Small and mid-sized factories load machine tools and presses with parts of up to 60 kg, mostly by hoist. They need a floor-mounted six-axis industrial robot for this work. They buy it through integrators, who add the gripper and a guarded cell. The control cabinet with the drives is supplied separately.

The robot works two shifts a day indoors, in metal dust and oil mist. It reaches into machines through a loading hatch, where its cables must not catch. It must hold its load when power fails and know its position when power returns. If control fails at full speed, the base, shoulder and elbow axes must still come to rest at solid limits, and whatever is spent there must be replaceable on site.

The maker is a machine builder with its own foundry. It cannot grind gear teeth, and its boring heads stop at 100 mm.

| Target | Value |
|---|---|
| Yearly volume | 400 |
| Payload | 60 kg, centre of gravity up to 250 mm ahead of the flange and 150 mm off its axis |
| Reach, base axis to wrist centre | 2.1 m |
| Base turn; wrist bend; tool roll | at least ±150°; ±110°; ±300° |
| Speed | main axes at least 80°/s, wrist axes 150°/s |
| Repeatability | ±0.2 mm |
| Tool flange | ISO 9409-1-100-6-M8 |
| Floor fixing | four M20 anchors on a 440 mm square |
| Base on the floor | within 600 x 1,000 mm |
| Hatch | the last 600 mm of the arm passes a 300 mm square at any roll |
| Mass | at most 750 kg, for a 1 t crane |
| Supply | three-phase 380 V, 9 kW |
| Works cost | at most 20,000 euros |

**Design reasoning**

**What 60 kg at full stretch asks of each joint**

1. The links are 885 mm from shoulder to elbow, then 215 mm up and 1,000 mm forward to the wrist centre. With the shoulder 195 mm ahead of the base axis, reach is 195 + 885 + √(1,000² + 215²) = 2,103 mm. The flange face lies 175 mm further on.

2. The worst load centre is 425 mm ahead of the wrist centre and 150 mm off the axis, so 2.36 m from the shoulder. Payload alone gives 589 N x 2.36 m = 1,390 N m there. I estimate lower arm, elbow, forearm and wrist at 143, 75, 45 and 13 kg, which brings the total to about 3,650 N m.

| Axis | Holding, N m | Motor x ratio x efficiency | Reducer | Rated |
|---|---|---|---|---|
| J1 | none | 35 x 161 x 0.80 = 4,500 | 3,136 | 3,100 |
| J2 | 3,650 | 35 x 193 x 0.80 = 5,400 | 4,900 | 4,900 |
| J3 | 1,350 | 14.3 x 145 x 0.80 = 1,660 | 1,568 | 1,560 |
| J4 | 280 | 3.18 x 159 x 0.80 = 405 | 980 | 366 |
| J5 | 280 | 3.18 x 141 x 0.75 = 336 | 417 | 307 |
| J6 | 88 | 3.18 x 81 x 0.73 = 188 | 245 | 167 |

J1 only accelerates. At its 7,800 N m peak it brings an estimated 950 kg m², geared rotor included, to 110°/s in about 0.23 s.

**Carrying the arm without a balancer**

3. A balancer or a parallel link would relieve J2, but 3,650 N m already fits a 4,900 N m reducer. Either would add pivots and cost, so both lose.

4. The lower arm is one-sided. A fork would need a second beam and a second pair of hubs. With one beam, the J2 and J3 motors lie on their own axes on the free side. The beam is a closed box about 180 x 140 mm at the waist with 10 mm walls. At J2's 10,000 N m peak it bends at 10,000 / 290 cm³, or about 34 MPa before its corner radii and cable ports are counted.

5. Base, turret and lower arm are ductile iron. From the elbow outward the castings are aluminium A356, because every kilogram there loads J2.

**Thirteen cables through a turning base**

6. A J1 motor on the axis would force the harness outside. I set it 170 mm aside, driving a 112-tooth gear with 24 teeth, and use a hollow reducer. Six power cables, six encoder cables and an earth wire climb through an 88 mm guard tube.

7. Our tooth flanks stay unground, so this gear pair sits ahead of the reducer. Its play of 0.2 mm at 140 mm radius shrinks by 34.6 and leaves 0.2 / 140 / 34.6 x 2,103 = 0.09 mm at full reach.

**A wrist that fits the hatch**

8. A J5 motor outside the wrist's 92 mm cheek would end 92 + 160 = 252 mm from the centreline, where the hatch allows 150. All three wrist motors therefore sit behind the elbow. J5 is driven by a tube shaft and J6 by a shaft inside it. No cable runs along the forearm, so J4 and J6 can turn ±360°.

9. Each drive turns outward through mitre gears and runs 319 mm forward under a side cover. A gear train would need idler wheels, each with its own shaft and bearings. The cost target decides for a 15 mm toothed belt. J5's peak pull is 16.4 N m / 25.5 mm = 640 N; the belt's life is to be tested.

10. The shafts couple the axes: the J5 and J6 motors turn with J4, and the J6 motor makes one turn for each turn of J5. The controller adds these shares.

**Coming to rest when control fails**

11. J1 ends at a 38 mm soft steel pin. The drive's peak presses on it with 7,800 / 0.247 = 31.6 kN. At a 54 mm lever that is 317 MPa; S355 this thick yields at 345, and the pin bends through at about 58 kN. An estimated run-on of 1,150 J, with the drive off, bends the pin by about 20°. With the load centre at its limit and the geared rotor counted, it comes to about 1,750 J and 31°. The pin is then drawn out and renewed.

12. J2 and J3 meet polyurethane buffers, 63 x 63 and 50 x 40 mm. By estimate they take 1,750 and 700 J against run-ons of 1,485 and 460 J, or about 1,650 and 600 J with the load centre at its limit. All this is with the drives off: J2's peak would add 10,000 x 29 / 194 = 1,500 J and J3's 3,900 x 17 / 177 = 375 J, too much for either buffer. The cabinet must cut the torque by a circuit of its own if control fails; the buyer has yet to confirm this. J4 to J6 have software limits only. J3's range ends at 135° to the rear, because the gusset that holds its rear buffer must fit under the motor hood. With 10° more range it would be 27 mm thick behind the buffer, and J3's full 600 J, or about 75 kN, would bring its fillet to 185 x 75 / 64 = 217 MPa, above its yield of 185. At 52 mm it weighs about 0.8 kg more, resists the buffer's twist about 1.4 times as well and stays near 217 / 1.4 = 155 MPa by estimate.

**Making 400 a year**

13. The large links are hollow, with many bosses, so they are sand cast. Patterns suit 400 sets better than permanent moulds for pieces of this size. Outer walls generally have 1° to 1.5° of draft, and machined faces 3 mm of stock. Reducer seats run from 110 to 370 mm, beyond our boring heads, so they are milled on a circle. The wrist's cartridge seats are 96 mm and can be bored.

14. Other pieces:
- Spur gears: 16MnCr5, hobbed and case-hardened, with ground bearing seats.
- Shafts: 42CrMo4, turned, with key seats milled.
- Bearing cartridges and shaft carrier: turned 6061.
- Connector plate and clamp plates: laser-cut S235, zinc plated.
- Bought: motors with brakes and absolute encoders, reducers, mitre gears, belts, bearings, seals, plugs.

15. Pilots centre the links and a dowel in a slot only clocks them. Torque passes by friction: at J1, 12 screws x 62 kN x 0.15 x 0.165 m = 18 kN m against a 7.8 kN m peak.

**Harness**

- Five grommets under clamp plates grip the bundle.
- Conduits sheathe the loops past J2 and J3, on the beam's inner side.
- Two lithium cells behind the connector plate keep the encoders counting.

**Order of assembly**

1. Guard tube, stop pin and J1 reducer go into the base; then the centre gear, turret and J1 motor.
2. J2 reducer and motor, then the lower arm.
3. The elbow, bench-built with its J3 and J4 reducers.
4. Wrist and forearm tube, built as one unit and screwed to J4. These screws lie between the tube's two flanges and need a long ball-end key.
5. Rear circlip, coupling hub, wrist motors, harness, hood, connector plate.

**Service**

- Each harness cable has a bow that lets the connector plate be drawn back 150 mm to change the cells.
- Twelve plugs give access to the grease rooms.
- A two-pin gauge in reamed holes resets each axis's zero.

**Check against the brief**

| Target | Verdict |
|---|---|
| Payload | Holding torque met on estimated masses; J5 is tightest, 280 of 307 N m, 265 of it from the load itself. Two-shift duty to be tested |
| Reach | Met, 2,103 mm |
| Ranges | Met: ±170°, ±125°, ±360° for ±150°, ±110°, ±300° |
| Speed | Met by ratio: slowest main axis 92°/s for 80, slowest wrist axis 173°/s for 150. At full stretch J2 needs 3,650 / 193 / 0.80 = 24 N m at 2,570 rpm for 80°/s. That is about 6.4 kW from a motor rated 5.5 kW, so only for short lifts, and to be checked on the motor's curve at 380 V |
| Repeatability | To be tested |
| Flange, anchors | Met: six M8 on a 100 mm circle, 63 mm recess; four 22 mm holes on a 440 mm square |
| Base on the floor | Met, 520 x 855 mm of 600 x 1,000 with connector housings, without cable plugs |
| Hatch | Met; 242 mm over the covers, about 265 mm of 300 swept in roll, no cable outside |
| Mass | Met on paper: with base and turret, my estimates add up to about 640 of 750 kg. To be weighed. The turret has threads for four M20 lifting eyes, and any two eyes bear 1,200 kg |
| Supply | Missed when J2 and J3 lift together at full stretch and speed: (3,650 x 1.61 + 1,350 x 2.09) / 0.80 = 10.9 kW. The controller must cap the power at 9 kW, and the cycle be worked out for it. To be tested: the motors are 400 V types, and their ratings add up to 17 kW |
| Holding without power, position memory | Provided by brakes and cells; to be tested. J2's brake must hold 3,650 / 193 = 19 N m, yet to be specified |
| Solid limits | To be tested at J1, at J2's rear end and at both ends of J3. Missed at J2's forward end: on a level floor the elbow touches down near 118°, long before the stop at 166°. Before release the turret's front lug must move to stop J2 at about 105°, as a buffer squeezed to half gives way by another 31.5 / 194 = 0.16 rad, or 9°; its root on the drum has to be worked out anew, clear of J2's grease inlet and of the wrist, which passes about 46 mm ahead of the drum when the lower arm is upright and J3 at 84°, and only about 5 mm when J4 is also at 90°; a lug of the present size would stand out about 70 mm. Even then a stretched-out arm puts its wrist on the floor before J2's stop, and with the lower arm leaned far forward or back, the forearm also meets the floor before J3's stop. There only the controller protects the arm, and a fixed stop would cost too much working range. Question to the buyer, to be answered before release: is a safety-rated position limit in the cabinet, with J2 and J3 encoders rated for it, enough there? |
| Dust and oil mist | To be tested, once the hood has a gasket |
| Volume | Processes chosen for 400 |
| Cost | Not costed; to be done before release |

Still open: the hood has no gasket and a gap of about 1 mm at its lower edge, so the motors rely on their own seals. It needs a gasket that fills the gap. After a full-speed hit the stop lugs must be inspected, since the run-on brings the iron ones to 260 of the 320 MPa at which they yield, by estimate, or about 275 with the load centre at its limit. They are cast on and can't be renewed on site like the screwed-in buffers, so their life under such hits must be worked out, or they must be bolted on.

The model doesn't have the moved lug yet: it still shows the front lug that stops J2 at 166°.

design.py (build123d, millimetres) builds the pieces and their assembly, and ends with product, the parts list, where each made piece names the folder of its shop programs. Its other words: bodies: what moves as one, the first standing still; joins: how the copies of a body hold; joints: a tree, each at 0 in the pose drawn; loops: pins that close a linkage; couples: gears, screws, belts and cables; cables: drawn only; order: each copy with the way it comes from, and how far; show: about six seconds of the product at work; stands: false if it is held, hung or bolted down; mounted: what a wall, door or bench holds; yearly: how many are made in a year; spec: the ratings, loads, sizes and flows of such a product; drives: what moves each axis; tools: tool points with their payload. Part 1 of 5:

FILE: design.py
"""Six-axis industrial robot, 60 kg payload, 2.1 m reach.

The links are drawn with X forward, Y to the robot's left and Z up. Round pieces are drawn about their own Z.
"""
from functools import cache
from itertools import accumulate
from math import acos, asin, atan2, cos, degrees, hypot, pi, radians, sin, sqrt, tan
from types import SimpleNamespace as Size
from typing import NamedTuple

from build123d import *


# ---------------------------------------------------------------- ways to state a size


class Holes(NamedTuple):
    """A pattern of holes that go down from a face. With tap, d is the thread, and fine its pitch if not coarse; sink is a counterbore (diameter, depth)."""

    face: Plane
    spots: list
    d: float
    depth: float
    tap: bool = False
    sink: tuple = None
    through: bool = False
    fine: float = 0

    @property
    def pitch(self):
        return self.fine or PITCH[self.d]


class Seat(NamedTuple):
    """A round, flat-bottomed cut: its floor, its diameter, its depth, and the lead-in at its mouth."""

    floor: Plane
    d: float
    depth: float
    lead: float = 0


class Slot(NamedTuple):
    """A round-ended slot that goes down from a face, and lies along that face's x."""

    face: Plane
    length: float
    width: float
    depth: float


def polar(r, angle):
    return r * cos(radians(angle)), r * sin(radians(angle))


def ring(pcd, count, start=0):
    return [polar(pcd / 2, start + 360 * k / count) for k in range(count)]


def clusters(r, middles, pitch, count):
    return [polar(r, m + pitch * (k - (count - 1) / 2)) for m in middles for k in range(count)]


def corners(x, y):
    return [(x, y), (-x, y), (-x, -y), (x, -y)]


def rounded(x0, x1, y0, y1, r):
    """The four corner circles of a rounded rectangle."""
    return [(x1 - r, y1 - r, r), (x0 + r, y1 - r, r), (x0 + r, y0 + r, r), (x1 - r, y0 + r, r)]


def top(z, x=0, y=0):
    return Plane((x, y, z), (1, 0, 0), (0, 0, 1))


def under(z, x=0, y=0):
    return Plane((x, y, z), (1, 0, 0), (0, 0, -1))


def right(y, x=0, z=0):
    return Plane((x, y, z), (1, 0, 0), (0, -1, 0))


def left(y, x=0, z=0):
    return Plane((x, y, z), (1, 0, 0), (0, 1, 0))


def front(x, y=0, z=0):
    return Plane((x, y, z), (0, 1, 0), (1, 0, 0))


def rear(x, y=0, z=0):
    return Plane((x, y, z), (0, 1, 0), (-1, 0, 0))


def swung(plane, angle):
    return Plane(plane.location * Rot(0, 0, angle))


def radial(axis, r, angle, lift=0):
    """A face that looks away from a plane's normal, at a radius, an angle and a height."""
    return Plane(axis.from_local_coords((*polar(r, angle), lift)), axis.z_dir, axis.from_local_coords(polar(1, angle)) - axis.origin)


def port(face):
    """The blind thread of a grease plug."""
    return Holes(face, [(0, 0)], GREASE_PLUG.d, GREASE_PLUG.tap, tap=True, fine=GREASE_PLUG.pitch)


def ways(ports, *lengths):
    """The narrow passages behind grease plugs."""
    return [Holes(p.face, p.spots, GREASE_PLUG.way, length, through=True) for p, length in zip(ports, lengths)]


def leaning(face, way=1):
    """A cast face with its draft; way is where, along its own x, its half of the mould leaves."""
    return Plane(face.origin, face.x_dir - face.z_dir * way * DRAFT, face.z_dir + face.x_dir * way * DRAFT)


def beside(axis, r, angle, aside, lift):
    """A face that looks as a radial one does, but stands on the same round to one side of it."""
    return Plane(swung(axis, angle).from_local_coords((sqrt(r * r - aside * aside), aside, lift)), z_dir=swung(axis, angle).x_dir)


def zero_seat(face, depth=14):
    """One of two parallel reamed holes, one on each link of a joint, for the two pins of the mastering gauge.

    They stand apart round the axis, so their spacing changes with the angle, and the gauge enters only within about 0.01 degrees of zero (0.03 in the wrist)."""
    return Holes(face, [(0, 0)], ZERO_PIN, depth)


def dowel_hole(face, spot, dowel):
    return Holes(face, [spot], dowel[0], dowel[1] / 2 + 1)


def dowel_slot(face, spot, dowel):
    """A pilot centres the piece and the dowel only clocks it, so the slot points at the pilot's axis and only its flanks fit"""
    at = face.from_local_coords(spot)
    return Slot(Plane(at, at - face.origin, face.z_dir), dowel[0] + 2 * DOWEL_FLOAT, dowel[0] + PLAY, dowel_hole(face, spot, dowel).depth)


def spigot(d):
    """The diameter that slides into a pilot bore."""
    return d - (WIDE_PLAY if d > 200 else PLAY)


def flipped(spots):
    """The same pattern seen from the other side."""
    return [(x, -y) for x, y in spots]


# ---------------------------------------------------------------- axes
SHOULDER_HEIGHT, SHOULDER_OFFSET = 560, 195
ARM_LENGTH, ELBOW_OFFSET, FOREARM_LENGTH, FLANGE_DISTANCE = 885, 215, 1000, 175
RANGE = {"J1": (-170, 170), "J2": (-90, 165), "J3": (-135, 84), "J4": (-360, 360), "J5": (-125, 125), "J6": (-360, 360)}

# ---------------------------------------------------------------- shop sizes
STOCK = 3  # on machined faces of castings
DRAFT = tan(radians(1.5))
LEAD, SHAFT_LEAD = 0.6, 0.5  # lead-in chamfers
PLAY, WIDE_PLAY = 0.04, 0.06  # on the diameter of a pilot, and of one over 200: the mean of H7/h7
SNUG, TIGHT = 0.01, 0.02  # on the diameter of a pressed bearing ring: small and inner rings, and the others; a key seat is TIGHT too
SLIDE, FLOAT = 0.02, 1  # a bearing's other ring slides, and has this room along its axis where something else locates the shaft
PITCH = {3: 0.5, 4: 0.7, 5: 0.8, 6: 1, 8: 1.25, 10: 1.5, 12: 1.75, 16: 2, 20: 2.5}
CLEAR = {3: 3.4, 4: 4.5, 5: 5.5, 6: 6.6, 8: 9, 10: 11, 12: 13.5}
HEAD = {3: 5.5, 4: 7, 5: 8.5, 6: 10, 8: 13, 10: 16, 12: 18, 16: 24}  # ISO 4762
SOCKET = {3: 2.5, 4: 3, 5: 4, 6: 5, 8: 6, 10: 8, 12: 10, 16: 14}
TOOLING = 9  # holes by which a casting is screwed to the machine table
KEY = {12: Size(w=4, h=4, sunk=2.5), 15: Size(w=5, h=5, sunk=3), 17: Size(w=5, h=5, sunk=3), 19: Size(w=6, h=6, sunk=3.5),
       24: Size(w=8, h=7, sunk=4), 35: Size(w=10, h=8, sunk=5), "tube": Size(w=8, h=5, sunk=3)}  # DIN 6885
BEARING = {"6003": (17, 35, 10), "6005": (25, 47, 12), "6007": (35, 62, 14), "6802": (15, 24, 5), "6811": (55, 72, 9), "6824": (120, 150, 16),
           "6907": (35, 55, 10), "6909": (45, 68, 12), "6910": (50, 72, 12)}  # all sealed on both sides and greased for life
SMALL_BEARINGS = ("6003", "6005", "6802")
GREASE_PLUG = Size(d=10, pitch=1, length=8, tap=12, way=6, sunk=1)  # DIN 906: its taper thread seals and locks in the parallel one, and is drawn plain
ZERO_PIN = 6
BIG_DOWEL, SMALL_DOWEL = (10, 20), (6, 16)  # diameter and length; a dowel clocks each link on its reducer
DOWEL_FLOAT = 1  # a dowel's room toward and away from the axis, in the slot of the piece that it clocks
# radial shaft seals (shaft, bore, width): round the guard tube, the tube shaft at each end, the inner shaft's sleeve, the cross shafts and the J5 trunnion
LIP_SEAL, ROOT_SEAL, CARRIER_SEAL, INNER_SEAL, CROSS_SEAL, TRUNNION_SEAL = (100, 120, 10), (40, 52, 7), (35, 55, 8), (18, 26, 4), (22, 30, 7), (55, 75, 8)

# ---------------------------------------------------------------- servo motors: flange face at z = 0, shaft toward +z
LARGE = Size(frame=180, flange=18, pilot=114.3, boss=4, bolts=ring(200, 4, 45), screw=12, shaft=35, reach=79, tap=12, key=(22, 72),
             stator=150, brake=195, length=232, cap=110, rotor=96, power=133, signal=214, sockets=(28, 20), socket=14, seal=(121, 3))
MEDIUM = Size(frame=130, flange=14, pilot=110, boss=4, bolts=ring(145, 4, 45), screw=8, shaft=24, reach=55, tap=8, key=(14, 50),
              stator=170, brake=215, length=260, cap=104, rotor=70, power=136, signal=235, sockets=(28, 20), socket=14, seal=(115, 3), lid=(44, 38, 9))
SMALL = Size(frame=80, flange=8, pilot=70, boss=3, bolts=ring(90, 4, 45), screw=6, shaft=19, reach=35, tap=6, key=(9, 33),
             stator=100, brake=135, length=160, cap=70, rotor=42, power=70, signal=147, sockets=(17, 12), socket=8, seal=(73, 2))
PLUG = {28: Size(d=34, height=85, out=62, thread=10, pitch=1.5), 20: Size(d=28, height=69, out=42, thread=10, pitch=1),
        17: Size(d=21, height=26, out=26, thread=6, pitch=1), 12: Size(d=16, height=24, out=22, thread=6, pitch=1)}

# ---------------------------------------------------------------- cycloidal reducers: seat at z = 0, output toward +z
# case, carrier and input are plain steps, given by their diameters and their distances from the seat
R1 = Size(pilot=370, back=32, od=444, flange=30, rim=72, bore=348, head=366, face=86, core=180, hollow=106, sleeve=90,
          bolts=ring(408, 16, 0), screw=12, taps=clusters(165, (86, 206, 326), 6.6, 4), tap=12, gear_taps=ring(160, 6, 0),
          case_seal=(378, 3), face_seal=(303, 3), dowel=(polar(168, 102), BIG_DOWEL), ratio=34.6)
R2 = Size(pilot=270, back=46, od=325, flange=22, nose=270, rim=74, bore=236, head=250, face=84, core=56, bolts=ring(300, 24, 7.5), screw=12,
          taps=clusters(105, (90, 210, 330), 14, 4) + clusters(76, (90, 210, 330), 19, 3), tap=12,
          case_seal=(276, 3), face_seal=(70, 3), dowel=(polar(105, 30), BIG_DOWEL), ratio=192.75)
R3 = Size(pilot=224, back=36, od=280, flange=20, nose=222, rim=64, bore=190, head=204, face=74, core=42, bolts=ring(254, 16, 11.25), screw=12,
          taps=clusters(82, (75, 195, 315), 18, 3) + clusters(57, (75, 195, 315), 26, 2), tap=12,
          case_seal=(230, 3), face_seal=(60, 3), dowel=(polar(82, 15), BIG_DOWEL), ratio=145)
R4 = Size(pilot=206, back=55, od=250, flange=18, nose=206, rim=20, bore=176, head=204, face=34, core=100, hollow=50, sleeve=61, register=140,
          bolts=ring(233, 12, 0), screw=8, taps=ring(186, 12, 15), tap=8, gear_taps=ring(86, 6, 0),
          case_seal=(212, 3), face_seal=(156, 3), dowel=((93, 0), SMALL_DOWEL), ratio=36.75)
R5 = Size(pilot=116, back=14, od=142, rim=42, bore=103, head=112, face=46, core=22, register=56, bolts=ring(130, 12, 0), screw=5,
          taps=clusters(43, (90, 270), 40, 3), tap=8, case_seal=(118, 2), face_seal=(62, 2), dowel=((-43, 0), SMALL_DOWEL), ratio=59)
R6 = Size(pilot=110, back=30, od=133, flange=14, nose=108, rim=26, bore=92, head=96, face=32, core=30, register=56, bolts=ring(123, 12, 0), screw=5,
          taps=ring(80, 6, 45), tap=8, case_seal=(112, 2), dowel=(polar(40, 15), SMALL_DOWEL), ratio=81)
REGISTER = 4  # depth of an output's pilot

# ---------------------------------------------------------------- gears and belts
J1_MODULE, J1_PINION, J1_WHEEL = 2.5, 24, 112
WRIST_MODULE, J4_PINION, J4_WHEEL, J5_PINION, J5_WHEEL = 1.5, 21, 91, 33, 79
BACKLASH = 0.1  # the flanks are hobbed and case-hardened, and run in on the bench; no machine here grinds teeth
PINION_BEARING = {"J1": ("6811", 79), "J4": ("6907", 44), "J5": ("6907", 44)}  # behind each pinion's teeth, and how far from the motor's flange
J1_MOTOR_ANGLE = 155
J1_MOTOR = polar(J1_MODULE * (J1_PINION + J1_WHEEL) / 2, J1_MOTOR_ANGLE)
J4_MOTOR = WRIST_MODULE * (J4_PINION + J4_WHEEL) / 2
J5_MOTOR = -WRIST_MODULE * (J5_PINION + J5_WHEEL) / 2
BIG_MITRE = Size(module=2.5, teeth=34, width=13, face=38, back=56, hub=52, recess=54)  # face and back: from the apex
SMALL_MITRE = Size(module=2, teeth=20, width=8, face=16, back=30, hub=26, recess=19)
PULLEY = Size(teeth=32, pitch=5, d=49.8, width=16, flange=56, hub=2, seat=14)  # 5MGT
BELT_WIDTH, BELT_BACK, BELT_SPAN = 15, 2, 319  # an 800 belt: its idler takes up 2 of its length as drawn, and 0.9 to 3.6 by its throw
IDLER = Size(d=34, hub=26, throw=6, seat=14, span=(3, 20), at=(-BELT_SPAN / 2, 26))

# ---------------------------------------------------------------- end stops and harness
# Each stop lies about a degree past its axis's range.
# J1: a dog cast on the turret meets a mild-steel pin in the base. The pin stands up to 60 kN, twice the drive's peak; the loaded arm at
#   full speed and reach, 1150 J, bends it by 20 degrees, and it is then drawn by its thread and renewed.
# J2: a lug of the lower arm carries a buffer on each side, which meets a lug cast on the turret. J3: a lug of the lower arm meets two buffers on the elbow.
#   The worst run-on is at full speed, stretched out with 60 kg and with the drive off. Links, geared rotor and fall then bring
#   670 + 305 + 510 J to J2 and 270 + 85 + 105 J to J3, which the buffers stop with 118 kN in 29 mm and with 64 kN in 17 mm.
#   Squeezed to half their length they take 1750 J at 130 kN and 700 J at 82 kN. The run-on loads the iron lugs to 260 MPa (they yield at 320)
#   and the elbow's rear gusset to about 130 MPa in its fillet (it yields at 185). J3 ends at -135, as further back the hood would leave this gusset too thin.
STOP_MARGIN = 1
STOP_PIN = Size(d=38, at=247, foot=104, top=234, thread=(12, 16))  # it stands on the floor of its socket, in a medium-strength retaining compound
DOG = Size(inner=226, outer=259, width=40, foot=214)
# A lug of the lower arm: its angle from +X, the buffers' radius, their y at the rear and at the front stop, its width, the flare of its foot, where it stands proud of the hub,
# and the radius and y at which its back runs into the beam
J2_LUG = Size(angle=119, r=194, y=(-78, -78), width=56, flare=10, proud=164, back=(196, -152), buffer=Size(d=63, length=63, stud=(12, 20)))
J3_LUG = Size(angle=301, r=177, y=(-75, -100), width=36, flare=6, proud=154, back=(168, -162), buffer=Size(d=50, length=40, stud=(10, 16)))
# diameter and place in the bundle of each motor's power (0) and encoder (1) cable, and of the lower arm's earth wire
BUNDLE = {("J1", 0): (13, polar(29, 74)), ("J1", 1): (7.5, polar(27, 44)), ("J2", 0): (13, polar(29, 106)), ("J2", 1): (7.5, polar(27, 136)),
          ("J3", 0): (11, (0, 0)), ("J3", 1): (7.5, polar(12.5, 90)), ("earth", 0): (4.5, polar(12.5, 270)),
          **{cable: (7.5, polar(12.5, a)) for cable, a in zip([(j, k) for j in ("J4", "J5", "J6") for k in (0, 1)], (315, 355, 225, 145, 185, 35))}}
# a grommet's plug, flange and boss, and its screws on either side; a clamp plate squeezes the flange
GROMMET, BIG_GROMMET = Size(d=52, flange=66, boss=48, ears=41), Size(d=76, flange=92, boss=78, ears=54)
GROMMET_LENGTH, GROMMET_FLANGE, GROMMET_HEIGHT, GROMMET_EAR, GROMMET_SQUEEZE, CABLE_GRIP = 10, 5, 24, 9, 1.6, 0.4
CLAMP_T, CONDUIT_D, CONDUIT_SOCKET = 4, 38, 12
BREAKOUT = Size(height=66, bend=38)  # the hood's grommet, whose longer boss turns the two J3 cables out downward
# the holder of the shoulder's conduit: its ring, the ring's height over its foot, the foot, and the foot's screws
HOLDER = Size(d=48, width=20, height=31, foot=(24, 58, 6), screws=[(0, 20), (0, -20)])
# DIN 3015-3 size 1, round the J3 motor's power and encoder cable
TWIN_CLAMP = Size(length=36, width=30, height=27, bores=(10, -10), cover=(34, 3))


def oval(g, rim=0):
    """The outline of a grommet's flange, with a rim round it."""
    middle, ear = (0, 0, g.flange / 2 + rim), GROMMET_EAR + rim
    return [(0, g.ears, ear), middle, (0, -g.ears, ear), middle]


def clamp_taps(face, g, through=0):
    return Holes(face, [(0, g.ears), (0, -g.ears)], 6, through or 12, tap=True, through=bool(through))


# ---------------------------------------------------------------- base
FOOT, FOOT_R, FOOT_TOP, PAD, PAD_HEIGHT = 520, 35, 24, 108, 6
CONE_FOOT, CONE_TOP, BASE_HEIGHT, BASE_WALL = 256, 229, 160, 12
SCOOP_AT, SCOOP_R = 218, 300
DECK, DECK_TOP, DECK_BOSS, FLOOR_HOLE = 101, 110, 92, 392
DUCT_END, DUCT_HALF, DUCT_WALL = -463, 150, 11
DUCT = [(DUCT_END, 196, 216, 126), (-430, 192, 223, 122), (-277, 140, 223, 88), (-150, 140, 223, 88)]  # x, shoulder, roof, half the roof
BULKHEAD, BULKHEAD_WALL = rear(-338, 0, 66), 8  # across the duct; its origin is the harness's hole
BULKHEAD_TAPS = clamp_taps(swung(BULKHEAD, -90), BIG_GROMMET, BULKHEAD_WALL)
BASE_EARTH = Holes(BULKHEAD, [(70, -84)], 5, 8, tap=True)  # blind, in a boss
DOG_WAY, DOG_FLOOR = 524, 198
LOCATING_EDGE = front(FOOT / 2 - 2.5)
BASE_SEAT = top(BASE_HEIGHT)
BASE_FACE = Seat(BASE_SEAT, 2 * CONE_TOP + 4, 80)
# No boring head here is larger than 100: the wider seats of all castings are milled on a circle and gauged
BASE_BORE = Seat(top(BASE_HEIGHT - R1.back - 2), R1.pilot, R1.back + 2, 1)
BASE_TAPS = Holes(BASE_SEAT, R1.bolts, R1.screw, 28, tap=True)
GUARD_D, GUARD_BORE, GUARD_FLANGE, GUARD_TOP = 100, 88, 140, 326
GUARD_FACE = Seat(top(DECK_TOP), GUARD_FLANGE + 4, 8)
GUARD_SEAT = Seat(top(DECK_BOSS - 2), GUARD_D, DECK_TOP - DECK_BOSS + 2, 1)
GUARD_TAPS = Holes(top(DECK_TOP), ring(124, 4, 45), 6, 10, tap=True)
ANCHORS = Holes(top(FOOT_TOP - 2), corners(220, 220), 22, FOOT_TOP - 2, through=True)  # M20 on a 440 square
ANCHOR_FACES = [Seat(top(ANCHORS.depth, x, y), 44, 5) for x, y in ANCHORS.spots]
BASE_DOWELS = Holes(top(FOOT_TOP), [(220, -172), (-220, 172)], 12, FOOT_TOP, through=True)
BASE_TOOLING = Holes(top(FOOT_TOP), corners(122, 244), TOOLING, FOOT_TOP - PAD_HEIGHT, through=True)
PIN_SOCKET = Seat(top(STOP_PIN.foot, -STOP_PIN.at), STOP_PIN.d, BASE_HEIGHT - STOP_PIN.foot, 1)
PIN_POCKET, PIN_BOSS = rounded(-276, -200, -55, 55, 14), 36  # the pin's room to bend, and the radius of the boss under it
PIN_FACE = Seat(top(BASE_HEIGHT, -STOP_PIN.at), STOP_PIN.d + 8, 6)
# Grease goes into each gear room at one end and out at the other. J1: in under the reducer, out over the centre gear.
GREASE_ANGLE, GREASE_HEIGHT = 266, 138
BASE_GREASE = [port(Plane((*polar(233, GREASE_ANGLE), GREASE_HEIGHT), z_dir=(*polar(1, GREASE_ANGLE), 0.36)))]
BASE_WAYS = ways(BASE_GREASE, 58)
BASE_ZERO = zero_seat(beside(Plane.XY, 231.4, 90, -90, 148))

# ---------------------------------------------------------------- connector box: drawn about its own z, which points to the rear
BOX_W, BOX_H, BOX_R, BOX_DEPTH, BOX_WALL, BOX_MIDDLE = 300, 196, 22, 96, 6, 108
GASKET, PLATE = 2, 6
BOX_BOLTS = Holes(top(BOX_DEPTH), corners(128, 76), CLEAR[8], BOX_DEPTH, sink=(15, 12), through=True)
BOX_TAPS = Holes(top(BOX_DEPTH), corners(100, 87) + corners(139, 40), 5, 12, tap=True)
DUCT_TAPS = Holes(rear(DUCT_END, 0, BOX_MIDDLE), BOX_BOLTS.spots, 8, 18, tap=True)
SOCKETS = [(-84, 0), (-22, 0)]  # size 24B bulkhead housings
SOCKET_CUT, SOCKET_FLANGE, SOCKET_SCREWS = (35, 112), (43, 140), corners(16, 65)
SOCKET_GASKET, SOCKET_TAIL = 1, 14
BOARD_AT, BOARD_W, BOARD_H, BOARD_R, BOARD_T, SPACER = (66, 0), 84, 100, 3, 1.6, 10
BOARD_HOLES, BOARD_PLUG = corners(37, 45), (-14, 36)
CELLS, CELL_PEGS = [(-24, 2), (-24, -22)], [(2.75, 6), (49.25, -6)]  # two AA holders and their pegs
EARTH_AT = (66, 68)

# ---------------------------------------------------------------- turret
DISC_R, DISC_EDGE, DISC_TOP = 205, 22, 305
TURRET_FACE = BASE_HEIGHT + R1.face
DISC_UNDER = TURRET_FACE - REGISTER
TURRET_PARTING = J1_MOTOR[1]
DRUM_R, DRUM_RIGHT, DRUM_LEFT, DRUM_WALL = 181, -42, 132, 15
COLUMN = [(SHOULDER_OFFSET, SHOULDER_HEIGHT, DRUM_R), (84, DISC_UNDER + 8, 12), (234, DISC_UNDER + 8, 12)]
COLUMN_POCKET, POCKET_FLOOR = [(186, 364, 16), (152, 364, 16), (152, 332, 18), (184, 332, 18)], 116
COLUMN_HOLLOW = [(246, 270, 10), (316, 421, 8), (240, 382, 150), (150, 382, 150), (46, 443, 8), (66, 338, 8), (98, 338, 8), (106, 303, 8), (204, 303, 8), (204, 270, 8)]
FIN, FIN_X = [(-136, DISC_TOP - 4), (-30, DISC_TOP - 4), (-30, 380), (-50, 380), (-52, 366, 12)], 88
HEEL, HEEL_X = [(-112, DISC_TOP - 4), (-30, DISC_TOP - 4), (-30, 350), (-98, 350), (-72, 326, 10)], 58  # behind the fin, it joins the rear stop lug to the hub
NECK_R, COLLAR_R, COLLAR, PAD_UNDER, MOTOR_PAD = 50, 75, 348, 375, 395
PINION_ROOM, PINION_FLOOR = 78, 256
GEAR_ROOM, GEAR_ROOF, HUB_R, HUB_TOP, HUB_FOOT, HUB_BLEND = 294, 288, 88, 323, 112, 16
BAYS, BAY_R, BAY_FLOOR, BAY_EDGE = [(-14, 62), (107, 31), (227, 79)], 188, 259, 10  # hollows between the bolt clusters: (from, degrees)
# Four eyebolts DIN 580 M20 (shank 30, collar 40, 600 kg each across their axis) lift the robot, its arm folded over the base; two alone would bear it.
LIFT_BOSSES, LIFT_Z, LIFT_SIZE, LIFT_ROOT, LIFT_THREAD = [(-122, -212), (46, -212), (122, 212), (-46, 212)], 275, 46, 54, (20, 34)
J2_SEAT = right(-26, SHOULDER_OFFSET, SHOULDER_HEIGHT)
J2_MOTOR_SEAT = left(48, SHOULDER_OFFSET, SHOULDER_HEIGHT)
J1_MOTOR_SEAT = top(MOTOR_PAD, *J1_MOTOR)
TURRET_REGISTER = Seat(under(TURRET_FACE), R1.head, REGISTER, 1)
TURRET_UNDERSIDE = Seat(under(DISC_UNDER), R1.od + 3, 40)
TURRET_BEARING = Seat(under(GEAR_ROOF + BEARING["6824"][2] + FLOAT), BEARING["6824"][1] + SLIDE, BEARING["6824"][2] + FLOAT, 1)
TURRET_RELIEF = Seat(TURRET_BEARING.floor.offset(-2), 138, 4)
TURRET_SEAL = Seat(TURRET_RELIEF.floor.offset(-LIP_SEAL[2]), LIP_SEAL[1], LIP_SEAL[2], 1)
CENTRE_HOLE = 108
TURRET_SEATS = [Seat(top(DISC_TOP - 2, x, y), 20, 14) for x, y in R1.taps]
TURRET_BOLTS = Holes(under(TURRET_FACE), flipped(R1.taps), CLEAR[12], TURRET_SEATS[0].floor.origin.Z - TURRET_FACE, through=True)
J1_PILOT = Seat(J1_MOTOR_SEAT.offset(-6), LARGE.pilot, 6, 1)
J1_SUPPORT = Seat(J1_MOTOR_SEAT.offset(-PINION_BEARING["J1"][1] - 13), BEARING["6811"][1] + SLIDE, 22)  # a cast cone leads into it
TURRET_SLOT = dowel_slot(under(TURRET_FACE), *flipped(R1.dowel[:1]), R1.dowel[1])
J1_MOTOR_TAPS = Holes(J1_MOTOR_SEAT, LARGE.bolts, 12, MOTOR_PAD - PAD_UNDER, tap=True, through=True)
BRACKET_TAPS = Holes(top(MOTOR_PAD), [(-49, 62), (-49, 94)], 6, 12, tap=True)
BRACKET_AT, BRACKET_T = (-12, -8), 6
J2_AXIS = right(0, SHOULDER_OFFSET, SHOULDER_HEIGHT)
J2_RECESS = Seat(J2_SEAT, R2.od + 3, -DRUM_RIGHT + J2_SEAT.origin.Y + 2)
J2_BORE = Seat(J2_SEAT.offset(-R2.back - 2), R2.pilot, R2.back + 2, 1)
J2_TAPS = Holes(J2_SEAT, R2.bolts, 12, 26, tap=True)
J2_MOTOR_FACE = Seat(J2_MOTOR_SEAT, 250, 8)
J2_PILOT = Seat(J2_MOTOR_SEAT.offset(-28), LARGE.pilot, 28, 1)
J2_MOTOR_TAPS = Holes(J2_MOTOR_SEAT, LARGE.bolts, 12, 15, tap=True)
DRUM_RIM, RIM_WIDTH = 176, 14  # the narrower ring beside the gap
TURRET_LUG, ZERO_BOSS = Size(length=58, tip=30, root=-16), Size(width=20, length=18, height=199, hole=191)
LIFT_TAPS = [Holes((right if y < 0 else left)(y, x, LIFT_Z), [(0, 0)], *LIFT_THREAD, tap=True) for x, y in LIFT_BOSSES]
LIFT_FACES = [Seat(h.face, 1.5 * LIFT_SIZE, STOCK + 1) for h in LIFT_TAPS]
# On a pad behind the drum the holder leans the conduit back and, by its swing, away from the J1 motor
HOLDER_PAD = Size(angle=190, r=186, along=-28, length=64, y=-12, end=-28, past=4, swing=-6)
HOLDER_FACE = leaning(Plane(swung(J2_AXIS, HOLDER_PAD.angle).from_local_coords((HOLDER_PAD.r, HOLDER_PAD.along, -HOLDER_PAD.y)), J2_AXIS.z_dir, swung(J2_AXIS, HOLDER_PAD.angle).x_dir))
HOLDER_TAPS = Holes(swung(HOLDER_FACE, HOLDER_PAD.swing), HOLDER.screws, 6, 12, tap=True)
J1_OUTLET, J2_INLET_ANGLE = top(320, *polar(122, 222)), -30
J2_INLET = Plane(J2_AXIS.from_local_coords((*polar(DRUM_R - 1, J2_INLET_ANGLE), -8)), z_dir=(polar(1, J2_INLET_ANGLE)[0], -0.29, polar(1, J2_INLET_ANGLE)[1]))
TURRET_GREASE = [port(J1_OUTLET), port(J2_INLET)]
TURRET_WAYS = ways(TURRET_GREASE, J1_OUTLET.origin.Z - GEAR_ROOF, 60)  # the second is slanted, to come out behind the J2 reducer
TURRET_ZEROS = [zero_seat(radial(Plane.XY, DISC_R, 90, 256)), zero_seat(left(DRUM_RIGHT + ZERO_BOSS.length, SHOULDER_OFFSET, SHOULDER_HEIGHT + ZERO_BOSS.hole))]

# ---------------------------------------------------------------- lower arm: origin on J2
# height, half width, outer face, inner face
BEAM = [(30, 137, -200, -121), (110, 123, -236, -121), (190, 108, -261, -125), (290, 96, -274, -133), (400, 90, -279, -139),
        (490, 88, -280, -141), (610, 89, -275, -140), (725, 95, -256, -136), (800, 105, -233, -134), (865, 114, -210, -133)]
BEAM_EDGES, BEAM_WALL = (20, 34), 10
BOW = [(-160, -183), (-40, -189), (30, -202), (110, -238), (190, -263), (490, -282), (725, -258), (800, -235), (865, -212), (950, -191), (1050, -181)]
SHOULDER_HUB = Size(inner=-66, r=149, rim=141, dish=129, well=120, tip=(44, 134, 36))
ELBOW_HUB = Size(inner=-72, r=149, rim=121, dish=108, well=98, tip=(26, -128, 34))
HUB_FACE, DISH_FLOOR, WELL_FLOOR = J2_SEAT.origin.Y - R2.face, -146, -140  # the screws of each hub stand in a round well in its dish
ARM_BOSSES, ARM_BOSS = [(294, -275), (600, -275)], Size(length=140, width=34, height=12, holes=96)
ARM_BOSS_TAPS = [Holes(right(y - ARM_BOSS.height, 0, z), [(-ARM_BOSS.holes / 2, 0), (ARM_BOSS.holes / 2, 0)], 8, 12, tap=True) for z, y in ARM_BOSSES]
# The harness's two ports are cast bends on the beam's inner face: where each ends, how far it rises, and its angle. The shoulder's looks back and up, so that
# its conduit runs past the J1 motor and never toward it; the elbow's lies below the sweep of the motor hood
PORT_BEND, PORT_ANGLES = Size(r=50, flange=20, wall=7), (75, 45)
ARM_PORTS = [Plane(swung(face, rise).location * Rot(0, -angle, 0)) for face, rise, angle in zip((left(-120, -90, 335), left(-106, -50, 480)), (30, 0), PORT_ANGLES)]
PORT_RIM = 4
ARM_PORT_TAPS = [clamp_taps(swung(p, 180 * k), GROMMET) for k, p in enumerate(ARM_PORTS)]
HUBS = [(0, SHOULDER_HUB, R2, J2_LUG), (ARM_LENGTH, ELBOW_HUB, R3, J3_LUG)]
HUB_NECK = 28  # the straight length of a hub
HUB_FACES = [Seat(left(h.inner, 0, z), 2 * h.r + 2, STOCK + 1) for z, h, r, lug in HUBS]
J2_LUG_FRAME = swung(right(0), J2_LUG.angle)
J2_BUFFER_SEATS = [Plane(J2_LUG_FRAME.from_local_coords((J2_LUG.r, s * J2_LUG.width / 2, -y)), z_dir=J2_LUG_FRAME.y_dir * s) for s, y in zip((1, -1), J2_LUG.y)]
J2_BUFFER_TAP = Holes(J2_BUFFER_SEATS[0], [(0, 0)], J2_LUG.buffer.stud[0], J2_LUG.width, tap=True, through=True)  # one thread for both
HUB_BORES = [Seat(left(HUB_FACE + REGISTER, 0, z), r.nose + 6, h.inner - HUB_FACE - REGISTER, 1) for z, h, r, lug in HUBS]
HUB_REGISTERS = [Seat(left(HUB_FACE, 0, z), r.head, REGISTER, 1) for z, h, r, lug in HUBS]
HUB_BOLTS = [Holes(right(WELL_FLOOR, 0, z), r.taps, CLEAR[12], HUB_FACE - WELL_FLOOR, sink=(20, 5), through=True) for z, h, r, lug in HUBS]
HUB_SLOTS = [dowel_slot(left(HUB_FACE, 0, z), *flipped(r.dowel[:1]), r.dowel[1]) for z, h, r, lug in HUBS]
ARM_GREASE = [port(right(WELL_FLOOR, 0, z + 14)) for z, h, r, lug in HUBS]  # the outlets of J2 and J3, on the far side of their reducers
ARM_WAYS = ways(ARM_GREASE, *[HUB_FACE - WELL_FLOOR] * 2)
J3_ZERO = Size(angle=190, aside=26)
ARM_ZEROS = [zero_seat(Plane(J2_LUG_FRAME.from_local_coords((J2_LUG.r + 18, 0, -J2_LUG.y[0] - J2_LUG.buffer.d / 2)), z_dir=(0, 1, 0))),
             zero_seat(beside(right(0, 0, ARM_LENGTH), ELBOW_HUB.r, J3_ZERO.angle, -J3_ZERO.aside, 9 - ELBOW_HUB.inner))]
ARM_EARTH = Holes(right(DISH_FLOOR, 0, 134), [(0, 0)], 5, 8, tap=True)

# ---------------------------------------------------------------- elbow: origin on J3
ELBOW_R, ELBOW_RIGHT, ELBOW_LEFT, ELBOW_CUP = 150, -50, 142, 136
ELBOW_CUT = [(66, -170), (128, -10), (ELBOW_LEFT + 2, 70)]  # (y, z) of the slanted end
BARREL_R, BARREL_REAR, BARREL_FRONT = 145, 108, 205
CASE_REAR, CASE_WALL, CASE_HALF, CASE_TOP = 52, 20, 133, 95
CASE = rounded(-CASE_HALF, CASE_HALF, -68, CASE_TOP, 30)
HUB_CLEARANCE = [(144, -ELBOW_RIGHT), (153, 66), (156, 160)]  # (r, -y) of the room for the J3 reducer and the arm's hub
J3_SEAT, J3_MOTOR_SEAT = right(HUB_FACE + R3.face), left(55)
J4_SEAT, WRIST_MOTOR_SEAT = front(BARREL_FRONT, 0, ELBOW_OFFSET), rear(CASE_REAR, 0, ELBOW_OFFSET)
WRIST_MOTORS = [J4_MOTOR, J5_MOTOR, 0]
GEAR_CASE, GEAR_HOLLOW = [(J4_MOTOR, 0, 30), (0, 0, 76), (J5_MOTOR, 0, 33)], 126
J3_RECESS = Seat(J3_SEAT, R3.od + 2, J3_SEAT.origin.Y - ELBOW_RIGHT + 2)
J3_BORE = Seat(J3_SEAT.offset(-R3.back - 2), R3.pilot, R3.back + 2, 1)
J3_TAPS = Holes(J3_SEAT, R3.bolts, 12, 28, tap=True)
J3_MOTOR_FACE = Seat(J3_MOTOR_SEAT, 184, 8)
J3_PILOT = Seat(J3_MOTOR_SEAT.offset(-32), MEDIUM.pilot, 32, 1)
J3_MOTOR_TAPS = Holes(J3_MOTOR_SEAT, MEDIUM.bolts, 8, 18, tap=True)
# The rear buffer's seat is cut into a gusset under the hood: its top, the x and y at which it ends, and the y of the web that ties it down to the drum
ELBOW_LUG = Size(top=154, end=-40, root=14, web=-39)
NOTCH = Size(r=28.5, lug=17, flat=96, angle=229)  # round the front buffer, from how far the lug too has room, and the gear case's flat wall behind it
SWELL = Size(at=68, r=74, front=190, edge=30)  # the barrel's lower left quarter swells out over the drum
CLAMP_PADS = Size(angles=(175, 225), r=154, y=34, end=56)  # for the J3 cables' clamps, behind the drum
J3_CLAMP_TAPS = [Holes(leaning(radial(right(0), CLAMP_PADS.r, a, -CLAMP_PADS.y), -1), [(0, 0)], 6, 12, tap=True) for a in CLAMP_PADS.angles]
J4_FACE = Seat(J4_SEAT, 2 * BARREL_R + 4, 8)
J4_BORE = Seat(J4_SEAT.offset(-R4.back - 2), R4.pilot, R4.back + 2, 1)
J4_TAPS = Holes(J4_SEAT, R4.bolts, 8, 20, tap=True)
WRIST_PILOTS = [Seat(rear(CASE_REAR + depth, y, ELBOW_OFFSET), SMALL.pilot, depth, LEAD) for y, depth in zip(WRIST_MOTORS, (6, 6, CASE_WALL + 2))]
SUPPORT_BOSS = Size(r=37, end=CASE_REAR + 56)  # round the bearing of the J4 and of the J5 pinion
WRIST_SUPPORTS = [Seat(rear(SUPPORT_BOSS.end + 1, y, ELBOW_OFFSET), BEARING["6907"][1] + SLIDE, SUPPORT_BOSS.end + 1 - CASE_REAR - 6, LEAD) for y in WRIST_MOTORS[:2]]
WRIST_MOTOR_TAPS = Holes(WRIST_MOTOR_SEAT, [(y + u, v) for y in WRIST_MOTORS for u, v in SMALL.bolts], 6, 12, tap=True)
HOOD_EARS = [(-66, 104), (66, 104), (-142, -20), (142, -20)]  # (y, z) from the J4 axis
HOOD_TAPS = Holes(WRIST_MOTOR_SEAT, flipped(HOOD_EARS), 5, 12, tap=True)
PAD_FOOT = -46  # lower edge of the machined motor pad, from the J4 axis
FILLER, FILLER_R = right(-152, 136, ELBOW_OFFSET + 41), 29
ELBOW_GREASE = [port(FILLER), port(under(-ELBOW_R, 0, 14))]  # the inlets of the J4 gear case and of J3
ELBOW_WAYS = ways(ELBOW_GREASE, 38, 60)
# the user's equipment is screwed to a pad on the right side and to two ribs on top
SIDE_PAD, SIDE_PAD_Y = rounded(94, 170, 150, 234, 14), -147
SIDE_TAPS = Holes(right(SIDE_PAD_Y), [(126, 190), (156, 190), (141, 167)], 6, 10, tap=True)
TOP_RIBS, TOP_RIB = (130, 174), Size(width=24, half=76, top=ELBOW_OFFSET + 139)
TOP_TAPS = Holes(top(TOP_RIB.top - 2), [(x, y) for x in TOP_RIBS for y in (-64, 64)], 8, 12, tap=True)
J4_ZERO_ANGLE = 30
ELBOW_ZEROS = [zero_seat(beside(right(0), ELBOW_R + 0.7, J3_ZERO.angle, J3_ZERO.aside, 24)), zero_seat(beside(J4_SEAT, BARREL_R, J4_ZERO_ANGLE, 60, -20))]

# ---------------------------------------------------------------- motor hood: drawn about its own z, which points to the rear
HOOD_DEPTH, HOOD_WALL, HOOD_EAR = 196, 4.5, 8
HOOD_END, HOOD_FOOT = 42, 60
HOOD_PORT = swung(top(HOOD_DEPTH + 4, 44, -42), 90)
HOOD_PORT_FACE = Seat(HOOD_PORT, 2 * (GROMMET.ears + GROMMET_EAR + PORT_RIM) + 6, 8)
HOOD_PORT_TAPS = clamp_taps(HOOD_PORT, GROMMET, 14)
HOOD_CLIP_TAP = Holes(rear(1 - CASE_HALF, -33, 36), [(0, 0)], 5, HOOD_WALL + 1, tap=True, through=True)  # on the right side, for a clip of the user's hoses
HOOD_PORT_BORE = Seat(HOOD_PORT.offset(-30), GROMMET.d, 30, 1)
HOOD_HOLES = Holes(top(HOOD_EAR), HOOD_TAPS.spots, CLEAR[5], HOOD_EAR, through=True)

# ---------------------------------------------------------------- forearm tube: z = 0 on the J4 output
WRIST_REAR = -435  # from the wrist centre
TUBE_LENGTH = FOREARM_LENGTH + WRIST_REAR - BARREL_FRONT - R4.face
TUBE_R, TUBE_TIP, TUBE_WALL, ROOT_R, ROOT_T, TIP_T = 81, 77, 9, 104, 18, 14
TIP_FLANGE = rounded(-91, 91, -84, 84, 36)
TIP_BOLTS = corners(*polar(92, 29)) + corners(*polar(92, 53))
# The screws of the two flanges face each other along the tube; a long ball-end bit reaches each, 6 degrees off its axis.
ROOT_HOLES = Holes(under(0), flipped(R4.taps), CLEAR[8], ROOT_T, through=True)
TIP_HOLES = Holes(top(TUBE_LENGTH), TIP_BOLTS, CLEAR[8], TIP_T, through=True)
TUBE_MOUTH = 120
TUBE_WEB, TUBE_WEB_HOLE = (13, 27), 44  # with its seal it closes the J4 gear case, so that the tube stays dry
ROOT_SEAL_SEAT = Seat(under(TUBE_WEB[1] - 4), ROOT_SEAL[1], TUBE_WEB[1] - 4 - TUBE_WEB[0], LEAD)
TUBE_GREASE = [port(radial(Plane.XY, ROOT_R, 270, ROOT_T / 2))]  # the outlet of the J4 gear case
TUBE_WAYS = ways(TUBE_GREASE, ROOT_R - TUBE_MOUTH / 2)
WRIST_DOWEL_AT = (0, 73)
TUBE_SLOTS = [dowel_slot(under(0), *flipped(R4.dowel[:1]), R4.dowel[1]), dowel_slot(top(TUBE_LENGTH), WRIST_DOWEL_AT, SMALL_DOWEL)]
TUBE_ZERO = zero_seat(radial(Plane.XY, ROOT_R, J4_ZERO_ANGLE, ROOT_T / 2))

# ---------------------------------------------------------------- wrist: origin at the wrist centre
SIDE, CHEEK, FORK_ROOT, NOSE_R = 92, 72, -162, 76
OUTLINE = [(0, 0, NOSE_R), (-300, 47, 40), (WRIST_REAR + 24, 63, 24), (WRIST_REAR + 24, -63, 24), (-300, -47, 40)]
CROWN = [(WRIST_REAR + 4, 70, 82), (-400, 82, 91), (-330, 85, 94), (-240, 83, 90), (FORK_ROOT - 14, 76, 80)]  # x, half width, half height
CHAMBER = Size(rear=-419, front=FORK_ROOT - 12, high=72, boss=6, boss_r=61)
APEX = -BELT_SPAN
CARTRIDGE = Size(nose=56, pilot=96, flange=119, seat=84, step=72, bolts=ring(108, 4, 45))  # nose, step and seat: from the middle
SHIM = 0.5  # under each cartridge; one from 0.3 to 0.7 is chosen to set its mitre gears' mesh
SHIM_SEAT = CARTRIDGE.seat - SHIM
CARTRIDGE_SEATS = [right(-SHIM_SEAT, APEX), left(SHIM_SEAT, APEX), left(SHIM_SEAT)]
CARTRIDGE_RECESSES = [Seat(p, CARTRIDGE.flange + 1, SIDE - SHIM_SEAT, LEAD) for p in CARTRIDGE_SEATS]
CARTRIDGE_BORES = [Seat(p.offset(-22), CARTRIDGE.pilot, 22, LEAD) for p in CARTRIDGE_SEATS]
CARTRIDGE_TAPS = [Holes(p, CARTRIDGE.bolts, 5, 12, tap=True, through=p.origin.X != APEX) for p in CARTRIDGE_SEATS]  # blind where grease lies behind
IDLER_TAPS = [Holes(face, [(IDLER.at[0] + IDLER.throw, IDLER.at[1])], 6, 13, tap=True) for face in (right(-SIDE), left(SIDE))]
J5_SEAT, J5_CHEEK = left(R5.back - SIDE), -62
J5_RECESS = Seat(right(R5.back - SIDE), R5.od + 1, R5.back, LEAD)
J5_BORE = Seat(right(J5_CHEEK + 4), R5.pilot, J5_CHEEK + 4 + SIDE - R5.back, LEAD)
J5_TAPS = Holes(J5_RECESS.floor, R5.bolts, 5, J5_CHEEK + SIDE - R5.back + 1, tap=True, through=True)
CARRIER = Size(seat=APEX - WRIST_REAR, flange=126, thick=10, bolts=ring(111, 4, 0))  # of the tube shaft
CARRIER_BORE = Seat(rear(CHAMBER.rear + 2), CARTRIDGE.pilot, CHAMBER.rear + 2 - WRIST_REAR, LEAD)
CARRIER_TAPS = Holes(rear(WRIST_REAR), CARRIER.bolts, 5, 10, tap=True)
WRIST_TAPS = Holes(rear(WRIST_REAR), TIP_BOLTS, 8, 18, tap=True)
JOINT_PAD = 26  # so deep the housing has the outline of the tube's flange, which lies on it all round its screws
COVER_NOSE = [polar(65, 75), polar(65, -75)]
COVER_SCREWS = [(x, s * z) for x, z in ((-394, 78), (-298, 78), (-174, 73), (-80, 69)) for s in (1, -1)]
COVER_TAPS = [Holes(right(-SIDE), COVER_SCREWS, 5, 12, tap=True), Holes(left(SIDE), COVER_SCREWS + COVER_NOSE, 5, 12, tap=True)]
WRIST_GREASE = [port(top(CROWN[2][2], APEX)), port(under(-CROWN[2][2], APEX))]
WRIST_WAYS = ways(WRIST_GREASE, *[CROWN[2][2] - CHAMBER.high] * 2)
WRIST_DOWEL = dowel_hole(rear(WRIST_REAR), *flipped([WRIST_DOWEL_AT]), SMALL_DOWEL)
WRIST_ZERO = zero_seat(top(NOSE_R + 1.9, -50, (CHEEK + SIDE) / 2))

# ---------------------------------------------------------------- wrist cover: z = 0 on its gasket
COVER_GASKET, COVER_FLANGE, COVER_HEIGHT, COVER_WALL = 1, 7, 28, 4

COVER_BULGE = [(22, 20, 35), (-392, 35, 32), (-392, -35, 32), (22, -20, 35)]
COVER_HOLES = Holes(top(COVER_FLANGE + 1), COVER_SCREWS + COVER_NOSE, CLEAR[5], COVER_FLANGE + 1, sink=(10, 3), through=True)

# ---------------------------------------------------------------- wrist body and tool flange
BODY_R, BODY_LEFT, NECK, BODY_FRONT, BODY_NECK_R = 58, 68, 76, FLANGE_DISTANCE - 15 - R6.face, 69
BODY_RIGHT = J5_SEAT.origin.Y + R5.face
J6_SEAT = front(BODY_FRONT)
BODY_FACES = [Seat(right(BODY_RIGHT), 2 * BODY_R + 8, 40), Seat(left(BODY_LEFT), 2 * BODY_R + 8, 8), Seat(J6_SEAT, 2 * BODY_NECK_R + 4, 8)]
BODY_BORE = Seat(right(BODY_LEFT), R5.register, BODY_LEFT - BODY_RIGHT, LEAD)
# On the left the body swings on a trunnion. A shaft seal outside the bearing keeps the grease in and the dirt out
BODY_SEAL = Seat(left(BODY_LEFT - TRUNNION_SEAL[2]), *TRUNNION_SEAL[1:], LEAD)
TRUNNION_NOSE = BODY_SEAL.floor.origin.Y - FLOAT - BEARING["6910"][2]
BODY_BEARING = Seat(left(TRUNNION_NOSE), BEARING["6910"][1] - TIGHT, BEARING["6910"][2] + FLOAT, LEAD)
BODY_RELIEF = Seat(left(TRUNNION_NOSE - 2), 64, 4)
BODY_TAPS = Holes(right(BODY_RIGHT), R5.taps, 8, 22, tap=True)
J6_BORE = Seat(J6_SEAT.offset(-R6.back - 2), R6.pilot, R6.back + 2, LEAD)
J6_BEARING_AT = 52
J6_BEARING = Seat(front(J6_BEARING_AT - FLOAT), BEARING["6005"][1] + SLIDE, J6_BORE.floor.origin.X - J6_BEARING_AT + FLOAT, LEAD)
J6_THROAT = Seat(front(16), 44, 38)
J6_TAPS = Holes(J6_SEAT, R6.bolts, 5, 13, tap=True)
BODY_GREASE = [port(top(BODY_R, 0, 6)), port(under(-BODY_R, 0, 6))]  # inlet and outlet of the last mitre pair's room
BODY_WAYS = ways(BODY_GREASE, *[BODY_R - R5.register / 2] * 2)
BODY_SLOT = dowel_slot(right(BODY_RIGHT), *R5.dowel)
J6_ZERO = Size(angle=120, aside=18, depth=8)
BODY_ZEROS = [zero_seat(top(BODY_R, 0, 22)), zero_seat(beside(J6_SEAT, BODY_NECK_R, J6_ZERO.angle, -J6_ZERO.aside, -8), J6_ZERO.depth)]
FLANGE_D, FLANGE_T, FLANGE_RECESS = 125, FLANGE_DISTANCE - BODY_FRONT - R6.face, (63, 6)  # ISO 9409-1-100-6-M8
FLANGE_TAPS = Holes(top(FLANGE_T), ring(100, 6, 0), 8, FLANGE_T, tap=True, through=True)
FLANGE_DOWEL = Holes(top(FLANGE_T), [polar(50, 90)], 8, 8)
FLANGE_BOLTS = Holes(top(FLANGE_T), R6.taps, CLEAR[8], FLANGE_T, sink=(14, 9), through=True)
FLANGE_SLOT = dowel_slot(under(0), *flipped(R6.dowel[:1]), R6.dowel[1])
FLANGE_ZERO = zero_seat(beside(Plane.XY, FLANGE_D / 2, J6_ZERO.angle, J6_ZERO.aside, FLANGE_T / 2), J6_ZERO.depth)


# ---------------------------------------------------------------- sketches and features
UP, DOWN = (Align.CENTER, Align.CENTER, Align.MIN), (Align.CENTER, Align.CENTER, Align.MAX)


def hull_edges(circles, inset=0):
    """The arcs and tangents that wrap circles (x, y, r), given anticlockwise, less an inset."""
    circles = [(x, y, r - inset) for x, y, r in circles]
    pairs = list(zip(circles, circles[1:] + circles[:1]))
    normals = [degrees(atan2(b[1] - a[1], b[0] - a[0]) - acos((a[2] - b[2]) / hypot(b[0] - a[0], b[1] - a[1]))) for a, b in pairs]
    rim = lambda c, angle: Vector(c[:2]) + Vector(polar(c[2], angle))
    edges = []
    for (a, b), before, after in zip(pairs, normals[-1:] + normals, normals):
        edges.append(Edge.make_three_point_arc(rim(a, before), rim(a, before + (after - before) % 360 / 2), rim(a, after)))
        edges.append(Edge.make_line(rim(a, after), rim(b, after)))
    return edges


def hull(circles, inset=0):
    return Face(Wire(hull_edges(circles, inset)))


def shape(points, plane=Plane.XY):
    """A sketch through points (u, v); a third number rounds that corner."""
    with BuildSketch(plane) as sketch:
        Polygon(*[p[:2] for p in points], align=None)
        for u, v, r in (p for p in points if len(p) > 2):
            fillet(sketch.vertices().sort_by_distance((u, v))[0], r)
    return sketch.sketch.face()


def spin(points, plane=Plane.XY, mode=Mode.ADD):
    """Revolves a half section (r, z) about the plane's normal."""
    revolve(shape(points, Plane(plane.origin, plane.x_dir, -plane.y_dir)), Axis(plane.origin, plane.z_dir), mode=mode)


def drafted(circles, plane, low, high, parting=0, mode=Mode.ADD, draft=DRAFT):
    """A wrapped outline from low to high along the plane's normal, leaning in on both sides of the parting."""
    faces = []
    levels = [low, parting, high] if low < parting < high else [low, high]
    inset = lambda h: draft * abs(h - parting)
    for a, b in zip(levels, levels[1:]):
        for lower, upper in zip(hull_edges(circles, inset(a)), hull_edges(circles, inset(b))):
            lower, upper = Pos(0, 0, a) * lower, Pos(0, 0, b) * upper
            if lower.geom_type == GeomType.LINE:
                faces.append(Face(Wire.make_polygon([lower @ 0, lower @ 1, upper @ 1, upper @ 0])))
            else:
                faces.append(Face.revolve(Edge.make_line(lower @ 0, upper @ 0), degrees(lower.length / lower.radius), Axis(lower.arc_center, (0, 0, 1))))
    ends = [Pos(0, 0, h) * hull(circles, inset(h)) for h in (low, high)]
    add(plane * Solid(Shell(faces + ends)).fix(), mode=mode)


def contour(steps, bore=(), lead=LEAD):
    """The half section of a turned piece from steps (diameter, from, to): its outside and its inside, both upward, with a lead-in on each outer corner."""

    def side(steps, way):
        points = []
        for k, (d, z0, z1) in enumerate(steps):
            for z, inward, other in ((z0, 1, steps[k - 1] if k else None), (z1, -1, steps[k + 1] if k + 1 < len(steps) else None)):
                c = min(lead, way * (d - other[0]) / 4) if other else lead
                corner = [(d / 2 - way * c, z), (d / 2, z + inward * c)] if c >= 0.25 and d > (way < 0) * CLEAR[12] else [(d / 2, z)]
                points += corner[::inward]
        return [p for k, p in enumerate(points) if not k or p != points[k - 1]]

    return side(steps, 1), side(bore or [(0, steps[0][1], steps[-1][2])], -1)


def turn(steps, bore=(), lead=LEAD, mode=Mode.ADD):
    outside, inside = contour(steps, bore, lead)
    spin(outside + inside[::-1], mode=mode)


def core_depth(holes):
    """How deep a tapped hole is drilled."""
    return holes.depth + (0 if holes.through else 3 * holes.pitch)


def drill(*patterns):
    for h in patterns:
        over = 3  # a mouth in a rough face
        points = [(0, over), (h.sink[0] / 2, over + 20), (h.sink[0] / 2, -h.sink[1]), (h.d / 2, -h.sink[1])] if h.sink else [(0, over), (h.d / 2, over)]
        points[0] = (0, points[1][1])
        end = h.depth + over * h.through
        points += [(h.d / 2, -end)]
        if h.tap and not h.through:
            points += [((h.d - h.pitch) / 2, -end), ((h.d - h.pitch) / 2, -core_depth(h))]
        tool = Solid.revolve(shape(points + [(0, points[-1][1])], Plane.XZ), 360, Axis.Z)
        with Locations(*[h.face.location * Pos(*spot) for spot in h.spots]):
            add(tool, mode=Mode.SUBTRACT)


def bore(*seats):
    for s in seats:
        r = s.d / 2
        mouth = [(r, s.depth - s.lead), (r + s.lead + 0.5, s.depth + 0.5), (0, s.depth + 0.5)] if s.lead else [(r, s.depth), (0, s.depth)]
        spin([(0, 0), (r, 0)] + mouth, s.floor, Mode.SUBTRACT)


def mill_slots(*slots):
    for s in slots:
        with BuildSketch(s.face) as outline:
            SlotOverall(s.length, s.width)
        extrude(outline.sketch, -s.depth, mode=Mode.SUBTRACT)


def buffer_frames(axis, lug, angles):
    """Where the middle of an arm's lug stands at the two stops, and the way to the buffer that meets each."""
    return [(swung(axis, lug.angle + a + s * STOP_MARGIN), s) for a, s in zip(sorted(angles), (-1, 1))]


def seal_groove(seal, z, way):
    """A face groove for an O-ring (bore, cord), a quarter shallower than the cord; way is the face's normal."""
    r, w, h = seal[0] / 2 + seal[1], seal[1] * 1.35, seal[1] * 0.75
    spin([(r - w, z + way), (r, z + way), (r, z - way * h), (r - w, z - way * h)], mode=Mode.SUBTRACT)


def pilot_groove(seal, z):
    """The groove round a pilot for an O-ring (bore, cord), a quarter shallower than the cord: its floor's diameter and its two sides."""
    return seal[0] + seal[1] / 2, z - seal[1] * 0.675, z + seal[1] * 0.675


def key_slot(d, key, span, mode=Mode.SUBTRACT):
    """A round-ended key seat along z on the +x side of a shaft, a P9 fit; added, it is the key itself."""
    with BuildSketch(Plane((d / 2 - key.sunk, 0, sum(span) / 2), (0, 0, 1), (1, 0, 0))) as slot:
        SlotOverall(span[1] - span[0], key.w - TIGHT * (mode == Mode.SUBTRACT))
    extrude(slot.sketch, key.h, mode=mode)


def keyway_top(d, key):
    return d / 2 - key.sunk + key.h + 0.3


def keyway(d, key, z0, z1):
    with Locations((0, 0, z0)):
        Box(keyway_top(d, key), key.w, z1 - z0, align=(Align.MIN, Align.CENTER, Align.MIN), mode=Mode.SUBTRACT)


def half_tooth(module, teeth, r):
    """Half the angle of a 20 degree involute tooth at the radius r."""
    involute = lambda a: tan(a) - a
    pitch = module * teeth / 2
    base = pitch * cos(radians(20))
    return degrees((pi * module / 2 - BACKLASH) / (2 * pitch) + involute(radians(20)) - involute(acos(min(base / r, 1))))


def gear_outline(module, teeth):
    pitch = module * teeth / 2
    root, tip = pitch - 1.25 * module, pitch + module
    start = max(root, pitch * cos(radians(20)))
    radii = [start, (start + tip) / 2, tip]
    edges = []
    for k in range(teeth):
        middle, step = 360 * k / teeth, 360 / teeth
        rise, fall = ([polar(r, middle + s * half_tooth(module, teeth, r)) for r in radii] for s in (-1, 1))
        foot = half_tooth(module, teeth, start)
        edges += [Edge.make_three_point_arc(*rise), Edge.make_line(rise[2], fall[2]), Edge.make_three_point_arc(*fall[::-1])]
        gap = [fall[0], polar(root, middle + foot), polar(root, middle + step - foot), polar(start, middle + step - foot)]
        edges += [Edge.make_line(a, b) for a, b in zip(gap, gap[1:]) if hypot(a[0] - b[0], a[1] - b[1]) > 1e-6]
    return Face(Wire(edges))


def hob(module, teeth, z0, z1):
    """Cuts the tooth gaps into a blank."""
    gaps = Face(Wire.make_circle(module * (teeth + 6) / 2), [gear_outline(module, teeth).outer_wire()])
    extrude(Pos(0, 0, z0) * gaps, z1 - z0, dir=(0, 0, 1), mode=Mode.SUBTRACT)


# ---------------------------------------------------------------- base
def base_cone(inset, z0, z1):
    """The flared body with a scoop toward each anchor bolt."""
    r = lambda z: CONE_FOOT + (CONE_TOP - CONE_FOOT) * (z - FOOT_TOP) / (BASE_HEIGHT - FOOT_TOP) - inset
    with BuildPart() as cone:
        spin([(0, z0), (r(z0), z0), (r(z1), z1), (0, z1)])
        with Locations((0, 0, z0 - 1)), PolarLocations(SCOOP_AT + SCOOP_R + 3, 4, 45):
            Cone(SCOOP_R + inset, SCOOP_R + inset + DRAFT * (z1 - z0), z1 - z0 + 2, align=UP, mode=Mode.SUBTRACT)
        fillet([e for e in cone.edges() if e.bounding_box().size.Z > (z1 - z0) * 0.9 and abs(e.center().Y) > 1], 40)
    return cone.part


def duct_section(x, shoulder, roof, half_roof, inset):
    half, floor = DUCT_HALF - inset, PAD_HEIGHT + inset
    side = [(half + 2, floor), (half - DRAFT * (shoulder - floor) + 2, shoulder - inset * 0.4, 16), (half_roof - inset * 0.4, roof - inset, 16)]
    return shape(side + [(-p[0], *p[1:]) for p in side[::-1]], front(x))
